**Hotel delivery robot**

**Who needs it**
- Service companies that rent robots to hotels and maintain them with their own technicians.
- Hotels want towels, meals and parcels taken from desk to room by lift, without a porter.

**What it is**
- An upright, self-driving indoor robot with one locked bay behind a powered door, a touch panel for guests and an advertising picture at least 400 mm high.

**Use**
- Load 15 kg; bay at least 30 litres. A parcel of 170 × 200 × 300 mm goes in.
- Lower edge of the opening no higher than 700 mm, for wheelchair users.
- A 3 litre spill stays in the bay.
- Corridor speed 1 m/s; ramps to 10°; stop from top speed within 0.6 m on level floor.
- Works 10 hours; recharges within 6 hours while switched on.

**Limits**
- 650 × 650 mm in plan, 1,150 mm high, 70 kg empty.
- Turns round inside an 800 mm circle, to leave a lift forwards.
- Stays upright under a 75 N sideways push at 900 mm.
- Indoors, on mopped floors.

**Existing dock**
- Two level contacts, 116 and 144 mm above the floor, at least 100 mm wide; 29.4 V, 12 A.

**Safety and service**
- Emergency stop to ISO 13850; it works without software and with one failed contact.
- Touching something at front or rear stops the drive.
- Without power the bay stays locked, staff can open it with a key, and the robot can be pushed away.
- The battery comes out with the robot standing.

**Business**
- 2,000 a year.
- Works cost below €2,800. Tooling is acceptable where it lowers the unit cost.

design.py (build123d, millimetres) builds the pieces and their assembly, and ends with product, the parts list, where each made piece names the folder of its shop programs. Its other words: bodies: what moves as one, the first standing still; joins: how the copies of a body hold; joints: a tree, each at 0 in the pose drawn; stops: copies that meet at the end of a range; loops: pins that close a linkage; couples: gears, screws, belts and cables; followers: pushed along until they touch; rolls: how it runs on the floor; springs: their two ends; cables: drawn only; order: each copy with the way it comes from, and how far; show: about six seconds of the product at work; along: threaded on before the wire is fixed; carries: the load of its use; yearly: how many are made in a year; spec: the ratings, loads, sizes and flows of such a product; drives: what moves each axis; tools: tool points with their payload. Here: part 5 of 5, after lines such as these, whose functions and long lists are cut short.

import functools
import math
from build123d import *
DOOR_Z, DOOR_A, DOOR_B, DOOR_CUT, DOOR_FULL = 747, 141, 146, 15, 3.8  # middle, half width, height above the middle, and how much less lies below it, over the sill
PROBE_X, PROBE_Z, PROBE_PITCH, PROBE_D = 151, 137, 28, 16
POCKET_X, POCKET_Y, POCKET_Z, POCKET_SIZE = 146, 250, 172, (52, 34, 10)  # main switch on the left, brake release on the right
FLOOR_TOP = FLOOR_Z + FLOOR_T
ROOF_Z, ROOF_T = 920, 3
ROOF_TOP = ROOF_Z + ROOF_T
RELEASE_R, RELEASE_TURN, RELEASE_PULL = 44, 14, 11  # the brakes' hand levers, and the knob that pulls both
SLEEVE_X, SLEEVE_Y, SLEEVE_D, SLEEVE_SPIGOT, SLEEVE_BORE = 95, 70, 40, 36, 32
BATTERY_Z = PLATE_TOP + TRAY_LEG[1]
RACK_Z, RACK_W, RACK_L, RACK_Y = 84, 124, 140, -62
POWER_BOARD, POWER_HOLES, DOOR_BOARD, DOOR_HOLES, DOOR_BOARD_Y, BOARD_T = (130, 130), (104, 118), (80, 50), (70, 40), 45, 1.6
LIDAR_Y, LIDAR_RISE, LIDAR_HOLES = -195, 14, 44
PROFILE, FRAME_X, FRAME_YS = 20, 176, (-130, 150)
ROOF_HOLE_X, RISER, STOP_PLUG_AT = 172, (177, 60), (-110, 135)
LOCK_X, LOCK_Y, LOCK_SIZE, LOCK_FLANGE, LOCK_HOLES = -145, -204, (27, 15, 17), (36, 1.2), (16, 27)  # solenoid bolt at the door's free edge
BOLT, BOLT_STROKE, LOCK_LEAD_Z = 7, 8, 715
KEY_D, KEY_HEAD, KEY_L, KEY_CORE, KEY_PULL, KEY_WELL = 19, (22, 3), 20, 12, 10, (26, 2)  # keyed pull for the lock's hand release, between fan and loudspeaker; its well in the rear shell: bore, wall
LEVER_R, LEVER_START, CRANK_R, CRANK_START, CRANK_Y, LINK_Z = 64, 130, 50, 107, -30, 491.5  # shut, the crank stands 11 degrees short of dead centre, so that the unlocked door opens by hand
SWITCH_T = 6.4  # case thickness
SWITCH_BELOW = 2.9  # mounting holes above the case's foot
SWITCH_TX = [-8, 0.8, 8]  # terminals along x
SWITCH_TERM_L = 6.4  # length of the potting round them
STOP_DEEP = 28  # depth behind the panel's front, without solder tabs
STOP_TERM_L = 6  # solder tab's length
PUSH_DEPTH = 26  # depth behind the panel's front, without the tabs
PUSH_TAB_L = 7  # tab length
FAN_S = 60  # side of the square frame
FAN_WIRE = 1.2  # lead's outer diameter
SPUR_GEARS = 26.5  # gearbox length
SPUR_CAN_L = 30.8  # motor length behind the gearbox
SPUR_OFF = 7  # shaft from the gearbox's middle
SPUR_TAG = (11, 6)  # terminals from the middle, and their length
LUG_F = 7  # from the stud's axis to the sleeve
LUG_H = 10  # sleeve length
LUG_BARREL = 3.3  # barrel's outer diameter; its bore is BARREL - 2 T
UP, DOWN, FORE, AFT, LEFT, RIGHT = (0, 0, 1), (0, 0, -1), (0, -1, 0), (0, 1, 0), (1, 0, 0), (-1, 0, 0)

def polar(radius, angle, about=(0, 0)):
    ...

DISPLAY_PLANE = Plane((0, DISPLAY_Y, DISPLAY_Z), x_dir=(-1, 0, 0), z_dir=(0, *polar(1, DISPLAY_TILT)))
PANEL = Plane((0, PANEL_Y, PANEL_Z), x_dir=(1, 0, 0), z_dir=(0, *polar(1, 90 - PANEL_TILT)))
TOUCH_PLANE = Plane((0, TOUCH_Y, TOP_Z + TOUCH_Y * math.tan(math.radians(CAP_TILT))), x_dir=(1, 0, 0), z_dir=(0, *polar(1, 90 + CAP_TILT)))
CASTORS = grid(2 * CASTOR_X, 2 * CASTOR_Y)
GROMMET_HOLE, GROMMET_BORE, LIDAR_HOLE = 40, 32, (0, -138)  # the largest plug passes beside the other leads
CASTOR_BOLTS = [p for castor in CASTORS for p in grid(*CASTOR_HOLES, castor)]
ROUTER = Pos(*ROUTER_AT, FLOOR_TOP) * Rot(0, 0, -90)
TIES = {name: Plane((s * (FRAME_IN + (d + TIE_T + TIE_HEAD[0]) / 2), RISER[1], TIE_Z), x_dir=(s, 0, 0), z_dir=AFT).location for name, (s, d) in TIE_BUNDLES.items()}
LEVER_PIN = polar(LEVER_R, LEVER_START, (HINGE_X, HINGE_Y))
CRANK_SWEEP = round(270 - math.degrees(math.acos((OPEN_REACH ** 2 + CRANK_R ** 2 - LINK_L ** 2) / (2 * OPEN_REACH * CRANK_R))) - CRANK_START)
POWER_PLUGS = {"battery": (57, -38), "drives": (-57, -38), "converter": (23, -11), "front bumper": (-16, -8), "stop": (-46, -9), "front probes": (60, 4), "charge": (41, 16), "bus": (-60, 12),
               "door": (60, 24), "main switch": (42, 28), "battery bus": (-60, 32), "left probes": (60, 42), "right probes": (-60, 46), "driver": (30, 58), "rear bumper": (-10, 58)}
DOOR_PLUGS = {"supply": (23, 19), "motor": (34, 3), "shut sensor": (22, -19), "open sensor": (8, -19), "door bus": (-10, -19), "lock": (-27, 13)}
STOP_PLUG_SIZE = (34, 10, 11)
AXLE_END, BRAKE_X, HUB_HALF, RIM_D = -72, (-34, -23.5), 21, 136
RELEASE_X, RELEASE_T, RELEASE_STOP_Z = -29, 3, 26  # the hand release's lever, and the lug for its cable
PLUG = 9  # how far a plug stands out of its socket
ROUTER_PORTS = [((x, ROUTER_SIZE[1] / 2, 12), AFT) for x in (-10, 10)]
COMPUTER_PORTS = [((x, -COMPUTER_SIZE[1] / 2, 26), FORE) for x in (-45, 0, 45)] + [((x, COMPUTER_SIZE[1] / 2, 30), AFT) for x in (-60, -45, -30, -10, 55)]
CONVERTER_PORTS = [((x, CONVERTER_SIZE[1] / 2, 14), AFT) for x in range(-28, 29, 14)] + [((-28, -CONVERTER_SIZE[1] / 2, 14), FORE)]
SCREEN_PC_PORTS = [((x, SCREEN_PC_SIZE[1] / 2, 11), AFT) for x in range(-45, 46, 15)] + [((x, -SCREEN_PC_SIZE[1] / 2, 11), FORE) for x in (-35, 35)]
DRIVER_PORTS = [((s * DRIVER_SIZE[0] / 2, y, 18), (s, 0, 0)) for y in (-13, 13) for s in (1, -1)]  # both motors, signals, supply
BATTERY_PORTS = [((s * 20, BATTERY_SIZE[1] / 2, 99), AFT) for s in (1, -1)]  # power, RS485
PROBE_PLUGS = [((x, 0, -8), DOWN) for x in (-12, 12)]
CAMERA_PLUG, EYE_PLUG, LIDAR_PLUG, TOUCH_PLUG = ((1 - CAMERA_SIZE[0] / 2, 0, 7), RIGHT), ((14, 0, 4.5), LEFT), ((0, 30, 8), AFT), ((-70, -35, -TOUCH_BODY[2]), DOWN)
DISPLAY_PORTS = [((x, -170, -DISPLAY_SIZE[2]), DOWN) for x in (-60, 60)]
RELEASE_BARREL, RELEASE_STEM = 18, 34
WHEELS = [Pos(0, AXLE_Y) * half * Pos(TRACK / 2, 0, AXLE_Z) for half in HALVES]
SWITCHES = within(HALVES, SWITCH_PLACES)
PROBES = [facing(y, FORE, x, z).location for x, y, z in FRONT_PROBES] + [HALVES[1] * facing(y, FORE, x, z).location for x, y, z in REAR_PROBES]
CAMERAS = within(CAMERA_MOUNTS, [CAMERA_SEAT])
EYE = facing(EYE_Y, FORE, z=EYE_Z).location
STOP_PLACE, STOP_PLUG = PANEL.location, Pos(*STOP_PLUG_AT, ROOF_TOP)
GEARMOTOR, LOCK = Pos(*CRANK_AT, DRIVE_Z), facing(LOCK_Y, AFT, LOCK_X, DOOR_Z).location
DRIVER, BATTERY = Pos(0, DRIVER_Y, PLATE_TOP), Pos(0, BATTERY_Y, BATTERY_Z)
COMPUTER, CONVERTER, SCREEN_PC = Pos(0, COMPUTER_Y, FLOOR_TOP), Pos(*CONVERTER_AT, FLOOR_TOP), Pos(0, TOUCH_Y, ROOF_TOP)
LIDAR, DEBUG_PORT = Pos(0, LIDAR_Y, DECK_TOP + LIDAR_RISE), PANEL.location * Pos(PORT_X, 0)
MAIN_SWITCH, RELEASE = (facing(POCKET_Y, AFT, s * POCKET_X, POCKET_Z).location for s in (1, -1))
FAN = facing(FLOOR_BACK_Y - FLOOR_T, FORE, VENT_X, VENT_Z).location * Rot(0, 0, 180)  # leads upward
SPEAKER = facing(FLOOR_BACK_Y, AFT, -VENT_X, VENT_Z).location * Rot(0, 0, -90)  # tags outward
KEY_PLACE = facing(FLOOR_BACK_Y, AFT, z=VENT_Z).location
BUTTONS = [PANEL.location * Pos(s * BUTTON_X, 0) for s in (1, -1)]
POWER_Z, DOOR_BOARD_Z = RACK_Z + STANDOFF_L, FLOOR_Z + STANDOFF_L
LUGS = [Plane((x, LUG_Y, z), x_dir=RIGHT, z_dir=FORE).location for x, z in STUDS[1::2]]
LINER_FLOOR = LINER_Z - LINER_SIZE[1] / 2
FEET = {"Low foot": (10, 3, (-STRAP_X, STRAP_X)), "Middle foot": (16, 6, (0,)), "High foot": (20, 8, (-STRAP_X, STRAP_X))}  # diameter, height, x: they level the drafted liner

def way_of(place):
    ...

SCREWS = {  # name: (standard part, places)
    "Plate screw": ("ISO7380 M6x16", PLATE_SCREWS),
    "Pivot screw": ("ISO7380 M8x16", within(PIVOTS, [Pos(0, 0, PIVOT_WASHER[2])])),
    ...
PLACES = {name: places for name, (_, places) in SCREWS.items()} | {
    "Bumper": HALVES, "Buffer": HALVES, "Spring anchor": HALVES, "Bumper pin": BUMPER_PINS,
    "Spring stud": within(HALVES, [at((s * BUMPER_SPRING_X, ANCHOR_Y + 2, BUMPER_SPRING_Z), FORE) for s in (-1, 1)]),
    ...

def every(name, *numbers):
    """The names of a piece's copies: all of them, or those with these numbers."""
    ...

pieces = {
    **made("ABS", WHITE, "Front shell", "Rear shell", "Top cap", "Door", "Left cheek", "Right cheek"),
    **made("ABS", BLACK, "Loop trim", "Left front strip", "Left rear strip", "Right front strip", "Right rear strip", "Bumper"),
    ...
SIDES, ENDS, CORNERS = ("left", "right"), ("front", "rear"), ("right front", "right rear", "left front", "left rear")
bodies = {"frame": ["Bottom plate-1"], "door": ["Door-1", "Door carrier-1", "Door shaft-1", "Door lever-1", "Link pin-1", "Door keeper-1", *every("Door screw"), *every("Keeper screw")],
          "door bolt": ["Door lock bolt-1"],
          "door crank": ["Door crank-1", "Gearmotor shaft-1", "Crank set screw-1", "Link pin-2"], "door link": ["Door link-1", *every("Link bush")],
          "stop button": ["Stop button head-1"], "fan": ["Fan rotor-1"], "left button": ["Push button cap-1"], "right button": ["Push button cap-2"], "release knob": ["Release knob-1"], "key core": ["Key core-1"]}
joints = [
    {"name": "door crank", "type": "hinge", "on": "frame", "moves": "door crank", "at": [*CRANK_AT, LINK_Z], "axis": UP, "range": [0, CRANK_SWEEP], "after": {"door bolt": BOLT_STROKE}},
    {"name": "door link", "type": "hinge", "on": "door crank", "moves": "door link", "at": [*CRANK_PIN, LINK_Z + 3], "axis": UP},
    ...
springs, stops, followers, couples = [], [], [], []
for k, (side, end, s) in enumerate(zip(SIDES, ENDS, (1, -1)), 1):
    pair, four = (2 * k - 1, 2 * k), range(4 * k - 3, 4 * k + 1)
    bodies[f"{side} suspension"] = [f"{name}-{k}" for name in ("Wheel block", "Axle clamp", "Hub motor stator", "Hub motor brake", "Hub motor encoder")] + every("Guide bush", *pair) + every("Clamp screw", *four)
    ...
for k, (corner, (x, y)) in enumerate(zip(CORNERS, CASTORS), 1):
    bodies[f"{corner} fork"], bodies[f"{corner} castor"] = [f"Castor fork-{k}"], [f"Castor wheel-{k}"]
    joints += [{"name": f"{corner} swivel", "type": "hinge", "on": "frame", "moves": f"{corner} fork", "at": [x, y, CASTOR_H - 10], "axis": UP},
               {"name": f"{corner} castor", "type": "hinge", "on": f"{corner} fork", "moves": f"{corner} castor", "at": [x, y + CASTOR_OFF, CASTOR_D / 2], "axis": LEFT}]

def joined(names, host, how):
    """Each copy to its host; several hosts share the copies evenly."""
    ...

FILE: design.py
joins = [
    *joined(every("Guide bush"), "Wheel block", "press"), *joined(every("Link bush"), "Door link", "press"), *joined(every("Hinge bush"), ["Drive plate-1", "Hinge bracket-1"], "press"),
    *joined(every("Stop ring"), "Guide rod", "press"), *joined(every("Spring stud"), "Spring anchor", "press"), *joined(every("Strip stud"), "Charging strip", "press"),
    *joined(every("Deck nut"), "Deck", "press"), *joined(every("Mudguard nut"), "Mudguard", "press"), *joined(every("Floor nut"), "Floor plate", "press"), *joined(every("Cap plug"), "Top cap", "press"),
    *joined(every("Shelf nut"), "Bay shelf", "press"), *joined(every("Roof nut") + every("Small roof nut"), "Roof plate", "press"),
    *joined(every("Standoff"), ["Board rack-1", "Floor plate-1"], "press"), *joined(every("Grommet"), ["Floor plate-1", "Roof plate-1", "Roof plate-1"], "snap"),
    *joined(every("Guard nut") + every("Tray leg"), "Battery tray", "press"), *joined(every("Battery pad"), "Battery guard", "glue"),
    *joined(every("Hatch insert"), "Rear skirt", "press"), *joined(every("Stay nut"), "Seam stay", "press"), *joined(every("Camera pane"), "Loop trim", "glue"),
    *joined(["Door carrier-1", "Door lever-1"], "Door shaft", "weld"),
    *joined([name for foot in FEET for name in every(foot)] + ["Liner sill-1", "Arm guard-1"], "Bay liner", "glue"), *joined(every("Buffer"), "Bumper", "glue"),
    *joined(["Left front strip-1", "Right front strip-1"], "Front shell", "glue"), *joined(["Left rear strip-1", "Right rear strip-1"], "Rear shell", "glue"),
    *joined(["Door seal-1", "Liner seal-1"], "Front shell", "glue"), *joined(["Touchscreen-1", "Eye pane-1"], "Top cap", "glue"), ["Stop plug-1", "Roof plate-1", "glue"],
]


def put(names, way=UP, travel=60, **words):
    names = [names] if isinstance(names, str) and names[0] == "@" else every(names) if isinstance(names, str) else names
    return {"put": names, "from": list(way), "travel": travel, **words}


def driven(name, *numbers, travel=None, sense=1):
    """Steps that bring screws or nuts in along their own axes, one step for each direction."""
    ways = {}
    for copy in every(name, *numbers):
        way = way_of(PLACES[name][int(copy.rpartition("-")[2]) - 1]) * sense
        ways.setdefault(tuple(round(v, 4) + 0.0 for v in way), []).append(copy)
    reach = travel or (float(SCREWS[name][0].rpartition("x")[2]) + 6 if name in SCREWS else 14)
    return [put(names, way, reach) for way, names in ways.items()]


def group(name, first, *steps):
    return {"group": name, "steps": [{"put": [first]}, *steps]}


def unit(k, *names):
    return [f"{name}-{k}" for name in names]


order = [
    {"put": ["Bottom plate-1"]}, put("Guide rod"), *driven("Plate screw", 1, 2), put("Stop ring", UP, 160),
    *[group(f"block {k}", f"Wheel block-{k}", *driven("Guide bush", 2 * k - 1, 2 * k, travel=20)) for k in (1, 2)],
    group("beam", "Pivot beam-1", put("@block 1", LEFT), put("@block 2", RIGHT), *driven("Pivot washer"), *driven("Pivot screw")), put("@beam", UP, 170), *driven("Plate screw", 3, 4, 5, 6),
]
for k, s in ((1, 1), (2, -1)):
    pair, four = (2 * k - 1, 2 * k), range(4 * k - 3, 4 * k + 1)
    motor = unit(k, "Hub motor stator", "Hub motor brake", "Hub motor release", "Hub motor encoder", "Hub motor rotor", "Hub motor magnets", "Hub motor encoder ring", "Tyre") + every("Hub motor bearing", *pair)
    order += [
        put(motor, DOWN, 150), put(unit(k, "Axle clamp"), DOWN), *driven("Clamp screw", *four, travel=60),
        put(unit(k, "Bumper"), UP, 170), put(unit(k, "Buffer"), (0, -s, 0), 120), *driven("Bumper pin", *range(3 * k - 2, 3 * k + 1), travel=30),
        *(put(unit(n, "Bumper switch", "Bumper switch lever", "Bumper switch terminals")) for n in pair), *driven("Switch screw", *four),
        group(f"anchor {k}", f"Spring anchor-{k}", *driven("Spring stud", *pair, travel=25, sense=-1), *driven("Bumper spring", *pair, travel=25)),
        put(f"@anchor {k}", UP, 40), *driven("Anchor screw", *pair),
    ]
order += [
    put("Wheel spring", UP, 130), put("Spring seat", UP, 120), put("Seat locknut", UP, 55),
    put("Servo driver", UP, 180), *driven("Driver screw"),
    group("rack", "Board rack-1", *driven("Standoff", 1, 2, 3, 4, sense=-1), put("Power board"), *driven("Power board screw")), put("@rack", UP, 180), *driven("Rack screw"),
    *[group(f"castor {k}", f"Castor hanger-{k}", put(unit(k, "Castor plate", "Castor fork", "Castor wheel"), DOWN), *driven("Castor bolt", *range(4 * k - 3, 4 * k + 1)),
            *({"put": [f"Castor nut-{n}"], "path": [[0, 0, -12.5], [math.copysign(40, CASTOR_BOLTS[n - 1][0] - CASTORS[k - 1][0]), 0, 0]]} for n in range(4 * k - 3, 4 * k + 1)),
            put(every("Deck post", k, k + 4)), *driven("Deck post screw", k, k + 4)) for k in (1, 2, 3, 4)],
    put("Castor post"), *(put(f"@castor {k}", UP, 200) for k in (1, 2, 3, 4)), *driven("Hanger screw"),
    group("tray", "Battery tray-1", *driven("Tray leg", travel=30, sense=-1), *driven("Guard nut")), put("@tray", UP, 180), *driven("Tray screw"),
    group("lidar", "Lidar bracket-1", put("Lidar"), *driven("Lidar screw")),
    *[group(f"mudguard {k}", f"Mudguard-{k}", *driven("Mudguard nut", 2 * k - 1, 2 * k)) for k in (1, 2)],
    group("deck", "Deck-1", *driven("Deck nut"), put("Bump post", DOWN), *driven("Deck screw", 5, 6), put("Bump stop", DOWN, 20), put("@mudguard 1", DOWN), put("@mudguard 2", DOWN), *driven("Mudguard screw")),
    put("@deck", UP, 170), *driven("Deck screw", 1, 2, 3, 4), put("@lidar"), *driven("Lidar bracket screw"),
    group("front skirt", "Front skirt-1", put(["Left cheek-1", "Right cheek-1"], FORE), *driven("Cheek screw"), put(every("Probe pair", 1, 2, 3), AFT), *driven("Probe screw", *range(1, 7))),
    group("rear skirt", "Rear skirt-1", *driven("Hatch insert"), put(every("Probe pair", 4, 5), FORE), *driven("Probe screw", *range(7, 11)),
          put("Main switch", AFT), put("Main switch nut", FORE, 30), put(unit(1, "Release guide", "Release knob"), AFT), put("Release nut", FORE, 40)),
    put("@front skirt", FORE, 300), put("@rear skirt", AFT, 300), put("Red ring", UP, 80), *driven("Ring screw"),
    put("Slot spacer"), put("Cable sleeve"),
    *[group(f"camera {k}", f"Camera bracket-{k}", *driven("Depth camera", k, travel=30), *driven("Camera screw", 2 * k - 1, 2 * k)) for k in (1, 2)],
    group("floor", "Floor plate-1", *driven("Floor nut"), *driven("Standoff", 5, 6, 7, 8, sense=-1), put(every("Grommet", 1), UP, 15), put(unit(1, "Fan", "Fan rotor", "Fan leads"), FORE), *driven("Fan screw"),
          put(unit(1, "Loudspeaker", "Loudspeaker magnet", "Loudspeaker cone", "Loudspeaker terminals"), AFT), *driven("Loudspeaker screw"),
          put(unit(1, "Key barrel", "Key core"), AFT), put("Key nut", FORE, 40),
          put("Navigation computer"), put("Converter"), *driven("Computer screw"), put("Router"), *driven("Router screw"), put("Door board"), *driven("Door board screw"), put("@camera 1"), *driven("Low bracket screw"),
          put("Frame post"), *driven("Post screw", 1, 2, 3, 4)),
    put("@floor", UP, 80), *driven("Body bolt"),
    *[put([copy], UP, round(ROOF_Z + 15 - place.position.Z)) for place, copy in sorted(zip(PLACES["Slot nut"], every("Slot nut")), key=lambda pair: pair[0].position.Z)],
    group("door drive", "Drive plate-1", *driven("Hinge bush", 1), put(unit(1, "Gearmotor", "Gearmotor shaft"), DOWN), *driven("Gearmotor washer"), *driven("Gearmotor screw"), put("End sensor", DOWN, 40), *driven("End sensor nut", travel=35),
          put("Door crank", UP, 20), put("Crank set screw", (*polar(-1, CRANK_START), 0), 15)),
    {"put": ["@door drive"], "path": [[-70, 0, 0], [0, -280, 0]]}, *driven("Hinge screw", 1, 2),
    group("door shaft", "Door shaft-1", put("Door lever", DOWN, 40), put("Door carrier", UP, 140)), put("@door shaft", UP, 470),
    group("hinge bracket", "Hinge bracket-1", *driven("Hinge bush", 2)), put("@hinge bracket", UP, 120), *driven("Hinge screw", 3, 4),
    group("door link", "Door link-1", *driven("Link bush")), put("@door link", UP, 30), *driven("Link pin", travel=20),
    group("shelf", "Bay shelf-1", *driven("Shelf nut"), put("@camera 2", DOWN), *driven("High bracket screw")), put("@shelf", AFT, 520), *driven("Shelf screw"),
    put("Left tie", LEFT, 30), put("Right tie", RIGHT, 30), *driven("Tie screw"),
    *[group(f"stay {k}", f"Seam stay-{k}", *driven("Stay nut", 2 * k - 1, 2 * k)) for k in (1, 2)], put("@stay 1"), put("@stay 2"), *driven("Stay foot screw"),
    group("roof", "Roof plate-1", *driven("Roof nut"), *driven("Small roof nut"), put(every("Grommet", 2, 3), UP, 15), put("Screen computer"), *driven("Screen computer screw"), put("Eye camera", FORE), *driven("Eye camera screw"),
          put("Stop plug")),
    put("@roof"), *driven("Post screw", 5, 6, 7, 8), *driven("Stay head screw"),
    group("front shell", "Front shell-1", put("Door seal", FORE, 30), put("Liner seal", AFT, 30), put("Loop trim", FORE), *driven("Loop screw"), put("Camera pane", AFT, 20),
          put(["Door lock-1", "Door lock bolt-1"], AFT), *driven("Lock screw"), put("Left front strip", LEFT, 40), put("Right front strip", RIGHT, 40)),
    put("@front shell", FORE, 300), *driven("Front shell screw"), *driven("Ledge screw", 1, 2),
    group("door", "Door-1", put("Door keeper", AFT), *driven("Keeper screw")), put("@door", FORE, 80, aside={"Door lock bolt-1": [-BOLT_STROKE, 0, 0]}), *driven("Door screw"),
    group("liner", "Bay liner-1", *(put(foot, DOWN, 20) for foot in FEET), put("Liner sill", FORE), put("Arm guard", RIGHT, 30)), put("@liner", AFT, 520), put("Liner strap", AFT, 120), *driven("Liner screw"), *driven("Strap screw"),
    group("display", "Display carrier-1", put("Display", tuple(DISPLAY_PLANE.z_dir)), *driven("Display screw")), put("@display", AFT, 120), *driven("Carrier screw"),
    group("rear shell", "Rear shell-1", put("Left rear strip", LEFT, 130), put("Right rear strip", RIGHT, 130)), put("@rear shell", AFT, 300), *driven("Rear shell screw"), *driven("Ledge screw", 3, 4),
    group("cap", "Top cap-1", put(["Stop button-1", "Stop button head-1"], PANEL.z_dir), put("Stop button nut", -PANEL.z_dir, 30), put("Stop button contacts", -PANEL.z_dir, 30),
          *(put(unit(k, "Push button", "Push button cap"), PANEL.z_dir) for k in (1, 2)), put("Push button nut", -PANEL.z_dir, 40), put("Debug port", PANEL.z_dir), put("Debug port nut", -PANEL.z_dir, 30),
          put("Touchscreen", tuple(TOUCH_PLANE.z_dir)), put("Eye pane", AFT, 20)),
    put("@cap", UP, 100), *driven("Cap screw", travel=90), *driven("Cap plug"),
    put("Battery", AFT, 300), group("guard", "Battery guard-1", put("Battery pad", FORE, 30)), put("@guard", AFT, 80), *driven("Guard screw"),
    *[group(f"charging strip {k}", f"Charging strip-{k}", *driven("Strip stud", 2 * k - 1, 2 * k, sense=-1)) for k in (1, 2)],
    group("hatch", "Battery hatch-1", put("@charging strip 1", AFT), put("@charging strip 2", AFT), *driven("Strip nut"),
          *(put(unit(k, "Ring terminal", "Ring terminal sleeve"), FORE, 20) for k in (1, 2)), *driven("Terminal nut")),
    put("@hatch", AFT), *driven("Hatch screw"),
]


# ---- Wiring
BEND = 3.6  # radius of a cable's bends, in diameters


def cable(d, finish, *points, start="frame", end="frame"):
    """Straight runs between the points, with every corner rounded."""
    points = [Vector(p) for p in points]
    ways = [(b - a).normalized() for a, b in zip(points, points[1:])]
    through = [(points[0], ways[0])]
    for corner, before, after in zip(points[1:-1], ways, ways[1:]):
        half = math.radians(before.get_angle(after)) / 2
        reach, inward = BEND * d * math.tan(half), (after - before).normalized() * BEND * d * (1 / math.cos(half) - 1)
        through += [(corner - before * reach, before), *[(corner + inward, (before + after).normalized())] * (half > 0.4), (corner + after * reach, after)]
    through.append((points[-1], ways[-1]))
    carriers = [start, *["frame"] * (len(through) - 2), end]
    return {"d": d, "finish": finish, "through": [[body, [round(v, 2) for v in point], [round(v, 3) for v in way]] for body, (point, way) in zip(carriers, through)]}


def lead(place, port, run, stand=PLUG):
    """The back of a plug, and the first corner of its cable."""
    return [(place * Pos(Vector(port[0]) + Vector(port[1]) * (stand + k))).position for k in (0, run)]


def into(place, port, run, stand=PLUG):
    return lead(place, port, run, stand)[::-1]


def drop(plug, z, shift=(0, 0)):
    """From the height z down to a plug of one of the boards."""
    (x, y), middle, top = (POWER_PLUGS[plug], RACK_Y, POWER_Z) if plug in POWER_PLUGS else (DOOR_PLUGS[plug], DOOR_BOARD_Y, DOOR_BOARD_Z)
    return [(x + shift[0], middle + y + shift[1], height) for height in (z, top + BOARD_T)]


def riser(side, shift, z):
    """Down beside the bay, from over a grommet of the roof to the height z."""
    return [(side * RISER[0] + shift[0], RISER[1] + shift[1], height) for height in (ROOF_TOP + 21, z)]


def sleeve(side, shift, *heights):
    """Through one of the sleeves in the lidar's slot."""
    return [(side * SLEEVE_X, SLEEVE_Y + shift, z) for z in heights]


def from_switch(place, terminal, y, z):
    """Out of a bumper switch, up to the height z, and along the mudguard to y."""
    start, corner = lead(place, ((SWITCH_TX[terminal], -SWITCH_BELOW - SWITCH_TERM_L, SWITCH_T / 2), FORE), 8, 0)
    return [start, corner, (corner.X, corner.Y, z), (corner.X, y, z)]


POWER, SIGNAL, DATA, PLUS, MINUS = "black rubber", "grey plastic", "blue plastic", "red plastic", "black plastic"
WIRES = ((1, PLUS), (-1, MINUS))
FRONT_WIRE_Y, REAR_WIRE_Y, PACK_PORT_Z = -96, 114, BATTERY_Z + BATTERY_PORTS[0][0][2]

# Rails
#   25.2 V, 30 A   battery -> power board, 30 A fuse -> main relay (main switch) -> stop relay -> servo driver; a diode returns what the motors brake
#   25.2 V, 7.5 A  main relay -> fuse -> converter; through a 2 A fuse to the servo driver's logic and the stop button
#   25.2 V, 3 A    main relay -> fuse -> two safety relays in series -> door board, the servo driver's enable input and both brakes, the precharge and the stop relay's coil
#   29.4 V, 12 A   charging strips -> 15 A fuse -> ideal diode -> battery
#   12 V, 10 A     converter -> navigation computer, screen computer, router, display, fan
#   5 V            power board -> ultrasonic probes; USB of the computers -> lidar, cameras, touchscreen
# Energy: 87 W standing with the brakes shut, and 30 W more for motors and brakes a quarter of the time, are 95 W: 10.6 h from 1008 Wh, and 4.6 h to charge while it is on
# Drivers and inputs
#   hub motors, their encoders, brakes and brake switches: servo driver, 30 A peak a side, one hybrid cable through each axle
#   door gearmotor, door lock with its switch, and both end sensors: door board, with a current-limited H-bridge, a shunt that tells an obstacle, and a transistor; CAN to the navigation computer
#   door release: the keyed pull in the rear shell draws the lock's bolt without power, and the door then opens by hand
#   stop button: each contact drops one safety relay, and either relay the stop relay; with no software, drives and door lose their supply and the brakes fall in
#   the navigation computer reads both contacts of the stop button, the safety relays' guided break contacts and the rails behind them, so that a welded contact shows; and the charging strips' voltage
#   brake release: the knob in the rear skirt, with or without power; the right push button asks the driver for it, unless the stop button is pressed
#   bumper switches: the two of a bumper lie in series, normally closed, on a quick-stop input of the servo driver, by way of the power board
#   probes and the battery's BMS: RS485, with the driver's CAN in the bus cable to the navigation computer
#   push buttons, debug port, loudspeaker, eye camera, both screens: screen computer; Ethernet to the navigation computer
# The leads of the hatch and of the cap lie in loops, and are unplugged with these lifted off
cables = [
    cable(7, POWER, *lead(BATTERY, BATTERY_PORTS[0], 27), (78, 261, PACK_PORT_Z), (78, -20, PACK_PORT_Z), *drop("battery", PACK_PORT_Z)),
    cable(4, SIGNAL, *lead(BATTERY, BATTERY_PORTS[1], 18), (-78, 252, PACK_PORT_Z), (-78, -5, PACK_PORT_Z), *drop("battery bus", PACK_PORT_Z)),
    cable(7, POWER, *drop("drives", 146)[::-1], (-93, -34, 146), *into(DRIVER, DRIVER_PORTS[3], 26)),
    *[cable(7, POWER, *lead(wheel, ((AXLE_END, 0, 0), RIGHT), 26, 0), *into(DRIVER, port, 35), start=f"{side} suspension") for side, wheel, port in zip(SIDES, WHEELS, DRIVER_PORTS)],
    cable(4, SIGNAL, *lead(DRIVER, DRIVER_PORTS[2], 16), (83, -34, 130), (83, -4, 130), *drop("driver", 130)),
    *[cable(5, POWER, *lead(wheel, ((RELEASE_X, RELEASE_R, 6), UP), 89, 0), *way, *into(RELEASE, ((2.6 * s, 0, -RELEASE_STEM), DOWN), 46, 0), start=f"{side} release", end="release knob")
      for side, s, wheel, way in zip(SIDES, (1, -1), WHEELS, ([(90, 112, 188), (-90, 130, 188)], [(-171, 36, 178), (-134, 90, POCKET_Z)]))],
    *[cable(3, finish, *lead(lug, ((LUG_F + LUG_H, 0, LUG_BARREL / 2), LEFT), 40, 0), *[(x, 244 + 2 * s, z) for x, z in ((-22, lug.position.Z), (54, lug.position.Z), (54, 172 + 2 * s), (78, 172 + 2 * s))], (78, -20, 172 + 2 * s),
            *drop("charge", 172 + 2 * s, (0, 2.5 * s))) for lug, (s, finish) in zip(LUGS[::-1], WIRES)],
    *[cable(1.6, finish, *lead(MAIN_SWITCH, ((5 * s, 0, -23), DOWN), 15, 0), (126 + s, 10, 134), *drop("main switch", 134, (1.25 * s, 0))) for s, finish in WIRES],
    *[cable(1.6, MINUS, *from_switch(one, 0, y, z), *from_switch(other, 0, y, z)[::-1]) for one, other, y, z in ((*SWITCHES[:2], FRONT_WIRE_Y, 78), (*SWITCHES[2:], REAR_WIRE_Y, 53))],
    *[cable(1.6, finish, *from_switch(switch, 2, FRONT_WIRE_Y, 82), *[(76 * s, FRONT_WIRE_Y, z) for z in (82, 130)], *drop("front bumper", 130, (s, 0))) for switch, (s, finish) in zip(SWITCHES[:2], WIRES)],
    *[cable(1.6, finish, *from_switch(switch, 2, REAR_WIRE_Y, 56), (80 * s, REAR_WIRE_Y, 56), (80 * s, 5, 122), *drop("rear bumper", 122, (s, 0))) for switch, (s, finish) in zip(SWITCHES[:1:-1], WIRES)],
    *[cable(3, SIGNAL, *lead(PROBES[k], PROBE_PLUGS[1], 12.5), *into(PROBES[k + 1], PROBE_PLUGS[0], 12.5)) for k in (0, 1)],
    cable(3, SIGNAL, *lead(PROBES[2], PROBE_PLUGS[1], 80), (100, -110, PROBE_Z), *drop("front probes", PROBE_Z)),
    *[cable(3, SIGNAL, *lead(probe, port, 110), (s * 112, 20, PROBE_Z), *drop(f"{side} probes", PROBE_Z)) for side, s, probe, port in zip(SIDES, (1, -1), PROBES[3:], PROBE_PLUGS[::-1])],
    cable(5, DATA, *lead(ROUTER, ROUTER_PORTS[0], 20), (-97, 30, 276), *into(COMPUTER, COMPUTER_PORTS[3], 21)),
    cable(3.5, POWER, *lead(CONVERTER, CONVERTER_PORTS[5], 16), (132, -52, 330), (-102, -30, 330), *into(ROUTER, ROUTER_PORTS[1], 15)),
    cable(5, SIGNAL, *drop("bus", 150)[::-1], *sleeve(-1, -7, 150, 305), *into(COMPUTER, COMPUTER_PORTS[4], 30)),
    cable(5, POWER, *drop("converter", 150)[::-1], (72, -30, 150), *sleeve(1, -7, 150, 312), (132, 84, 312), *into(CONVERTER, CONVERTER_PORTS[0], 28)),
    cable(4, POWER, *drop("door", 142)[::-1], *sleeve(1, 7, 142, 300), *drop("supply", 300)),
    cable(4, SIGNAL, lead(COMPUTER, COMPUTER_PORTS[6], 0)[0], *drop("door bus", FLOOR_TOP + 30)),
    *[cable(1.6, finish, *lead(GEARMOTOR, ((SPUR_TAG[0] * s, -SPUR_OFF, -SPUR_GEARS - SPUR_CAN_L - SPUR_TAG[1]), DOWN), 22 + s, 0), *drop("motor", 385 - s, (0, 1.25 * s))) for s, finish in WIRES],
    cable(3, POWER, (LOCK * Pos(0, LOCK_SIZE[1] / 2, LOCK_SIZE[2] / 2)).position, *[(x, LOCK_Y + LOCK_SIZE[2] / 2, z) for x, z in ((LOCK_X, LOCK_LEAD_Z), (-FRAME_X, LOCK_LEAD_Z), (-FRAME_X, 380))],
          (-120, -140, 380), *drop("lock", 380)),
    cable(3, POWER, *lead(KEY_PLACE, ((0, 0, -KEY_L - KEY_PULL - 3), DOWN), 50, 0), (-120, 100, 420), (-146, -160, 470), (-174, -160, 540), (-174, -160, DOOR_Z),
          *into(LOCK, ((-LOCK_SIZE[0] / 2, 0, LOCK_SIZE[2] / 2), RIGHT), 15.5, 0), start="key core"),
    *[cable(3, SIGNAL, *lead(place, ((0, 0, -30), DOWN), 40, 0), *drop(plug, 400)) for place, plug in zip(PLACES["End sensor"], ("shut sensor", "open sensor"))],
    cable(4, POWER, *lead(CONVERTER, CONVERTER_PORTS[1], 16), (146, 72, 324), *into(COMPUTER, COMPUTER_PORTS[7], 25)),
    cable(4, POWER, *lead(CONVERTER, CONVERTER_PORTS[2], 24), (150, 80, 483), *into(DISPLAY_PLANE.location, DISPLAY_PORTS[0], 22)),
    cable(2.4, POWER, *lead(CONVERTER, CONVERTER_PORTS[3], 54), (174, 110, 362), *into(FAN, ((0, -FAN_S / 2 - 12, FAN_WIRE / 2), (0, -1, 0)), 15, 0)),
    cable(4, POWER, *lead(SCREEN_PC, SCREEN_PC_PORTS[6], 20), *riser(1, (TIES["Left tie"].position.X - RISER[0], 0), 420), *into(CONVERTER, CONVERTER_PORTS[4], 18)),
    cable(4, POWER, *lead(LIDAR, LIDAR_PLUG, LIDAR_HOLE[1] - LIDAR_Y - 30 - PLUG), (*LIDAR_HOLE, FLOOR_TOP + 26), lead(COMPUTER, COMPUTER_PORTS[1], 0)[0]),
    cable(4, POWER, *lead(CAMERAS[0], CAMERA_PLUG, 20), *into(COMPUTER, COMPUTER_PORTS[0], 25)),
    cable(4, POWER, *lead(CAMERAS[1], CAMERA_PLUG, 24), (45, -144, 500), *into(COMPUTER, COMPUTER_PORTS[2], 25)),
    cable(5, DATA, *lead(SCREEN_PC, SCREEN_PC_PORTS[0], 22), *riser(-1, (-2.7, -2.7), 345), (-30, 30, 345), *into(COMPUTER, COMPUTER_PORTS[5], 21)),
    cable(5, POWER, *lead(SCREEN_PC, SCREEN_PC_PORTS[1], 32), *riser(-1, (2.7, -2.7), 483), *into(DISPLAY_PLANE.location, DISPLAY_PORTS[1], 22)),
    *[cable(1.6, finish, *lead(SCREEN_PC, (Vector(SCREEN_PC_PORTS[2][0]) + Vector(LEFT) * s, AFT), 50 + s), *riser(-1, (3, 3 + 0.8 * s), 305 + 2 * s), *into(SPEAKER, ((3 * s, -23.2, -19.3), (0, -1, 0)), 25, 0)) for s, finish in WIRES],
    cable(4.5, SIGNAL, *lead(STOP_PLUG, ((-STOP_PLUG_SIZE[0] / 2, 0, STOP_PLUG_SIZE[2] / 2), RIGHT), 24, 0), *riser(-1, (-2.7, 2.7), 325), *sleeve(-1, 7, 325, 172), *drop("stop", 172)),
    *[cable(1.6, finish, *lead(STOP_PLACE, ((4.4 * side, 6.7 * s, -STOP_DEEP - STOP_TERM_L), DOWN), 10, 0), *[(x, 66 - 2 * side, 941 - 2 * s) for x in (4.4 * side, -56 - 2 * side)],
            *into(STOP_PLUG, ((STOP_PLUG_SIZE[0] / 2, 2 * side, STOP_PLUG_SIZE[2] / 2 - 2 * s), LEFT), 37 - 2 * side, 0)) for side in (-1, 1) for s, finish in WIRES],
    *[cable(1.6, finish, *lead(button, ((4 * s, 0, -PUSH_DEPTH - PUSH_TAB_L), DOWN), 9, 0), *[(x, y, 948 + s) for x, y in ((side * 120, 150), (side * 120, 104), (port[0][0] + s, 104))],
            *into(SCREEN_PC, (Vector(port[0]) + Vector(LEFT) * s, AFT), 20)) for side, button, port in zip((1, -1), BUTTONS, (SCREEN_PC_PORTS[4], SCREEN_PC_PORTS[3])) for s, finish in WIRES],
    cable(4, POWER, *lead(DEBUG_PORT, ((0, 0, -24), DOWN), 26, 0), (140, 140, 934), (140, 100, 934), *into(SCREEN_PC, SCREEN_PC_PORTS[5], 106)),
    cable(4, POWER, *lead(TOUCH_PLANE.location, TOUCH_PLUG, 22), (-112, -110, 940), (-112, -160, 934), *into(SCREEN_PC, SCREEN_PC_PORTS[7], 62)),
    cable(3.5, POWER, *lead(EYE, EYE_PLUG, 16), *into(SCREEN_PC, SCREEN_PC_PORTS[8], 25)),
]

product = {
    "name": "Hotel delivery robot",
    "yearly": 2000,
    "pieces": pieces,
    "bodies": bodies,
    "joins": joins,
    "joints": joints,
    "stops": stops,
    "loops": [{"between": ["door link", "door"], "at": [*LEVER_PIN, LINK_Z + 3], "axis": UP}],
    "couples": couples,
    "followers": followers,
    "springs": springs,
    "drives": [{"joint": f"{side} wheel", "by": unit(k, "Hub motor stator", "Hub motor rotor"), "rated": 7, "peak": 15, "speed": 834, "brake": True} for k, side in enumerate(SIDES, 1)]
    + [{"joint": "door crank", "by": ["Gearmotor-1", "Gearmotor shaft-1"], "rated": 0.7, "peak": 1.4, "speed": 210},
       {"joint": "door bolt", "by": ["Door lock-1", "Door lock bolt-1"], "rated": 3, "peak": 5, "speed": 160}],
    "tools": [{"on": "Bay liner-1", "at": [0, -30, LINER_FLOOR + 6], "payload_kg": 15}],
    "rolls": {"along": FORE, "wheels": [[f"{side} wheel", f"Tyre-{k}"] for k, side in enumerate(SIDES, 1)] + [[f"{corner} castor", f"Castor wheel-{k}"] for k, corner in enumerate(CORNERS, 1)]},
    "carries": [{"on": ["Bay liner-1"], "newtons": 150}],
    "cables": cables,
    "order": order,
    "show": [{"move": {"roll": 700}, "seconds": 1.5}, {"move": {"door bolt": BOLT_STROKE}, "seconds": 0.1}, {"move": {"door crank": CRANK_SWEEP}, "seconds": 2},
             {"move": {"door crank": 0}, "seconds": 2}, {"move": {"door bolt": 0}, "seconds": 0.1}, {"move": {"roll": 0}, "seconds": 1.2}],
    "spec": {"size": [552, 565, 1005], "grams": 60000, "volts": 25.2, "watts": 95, "run_hours": 10},
}
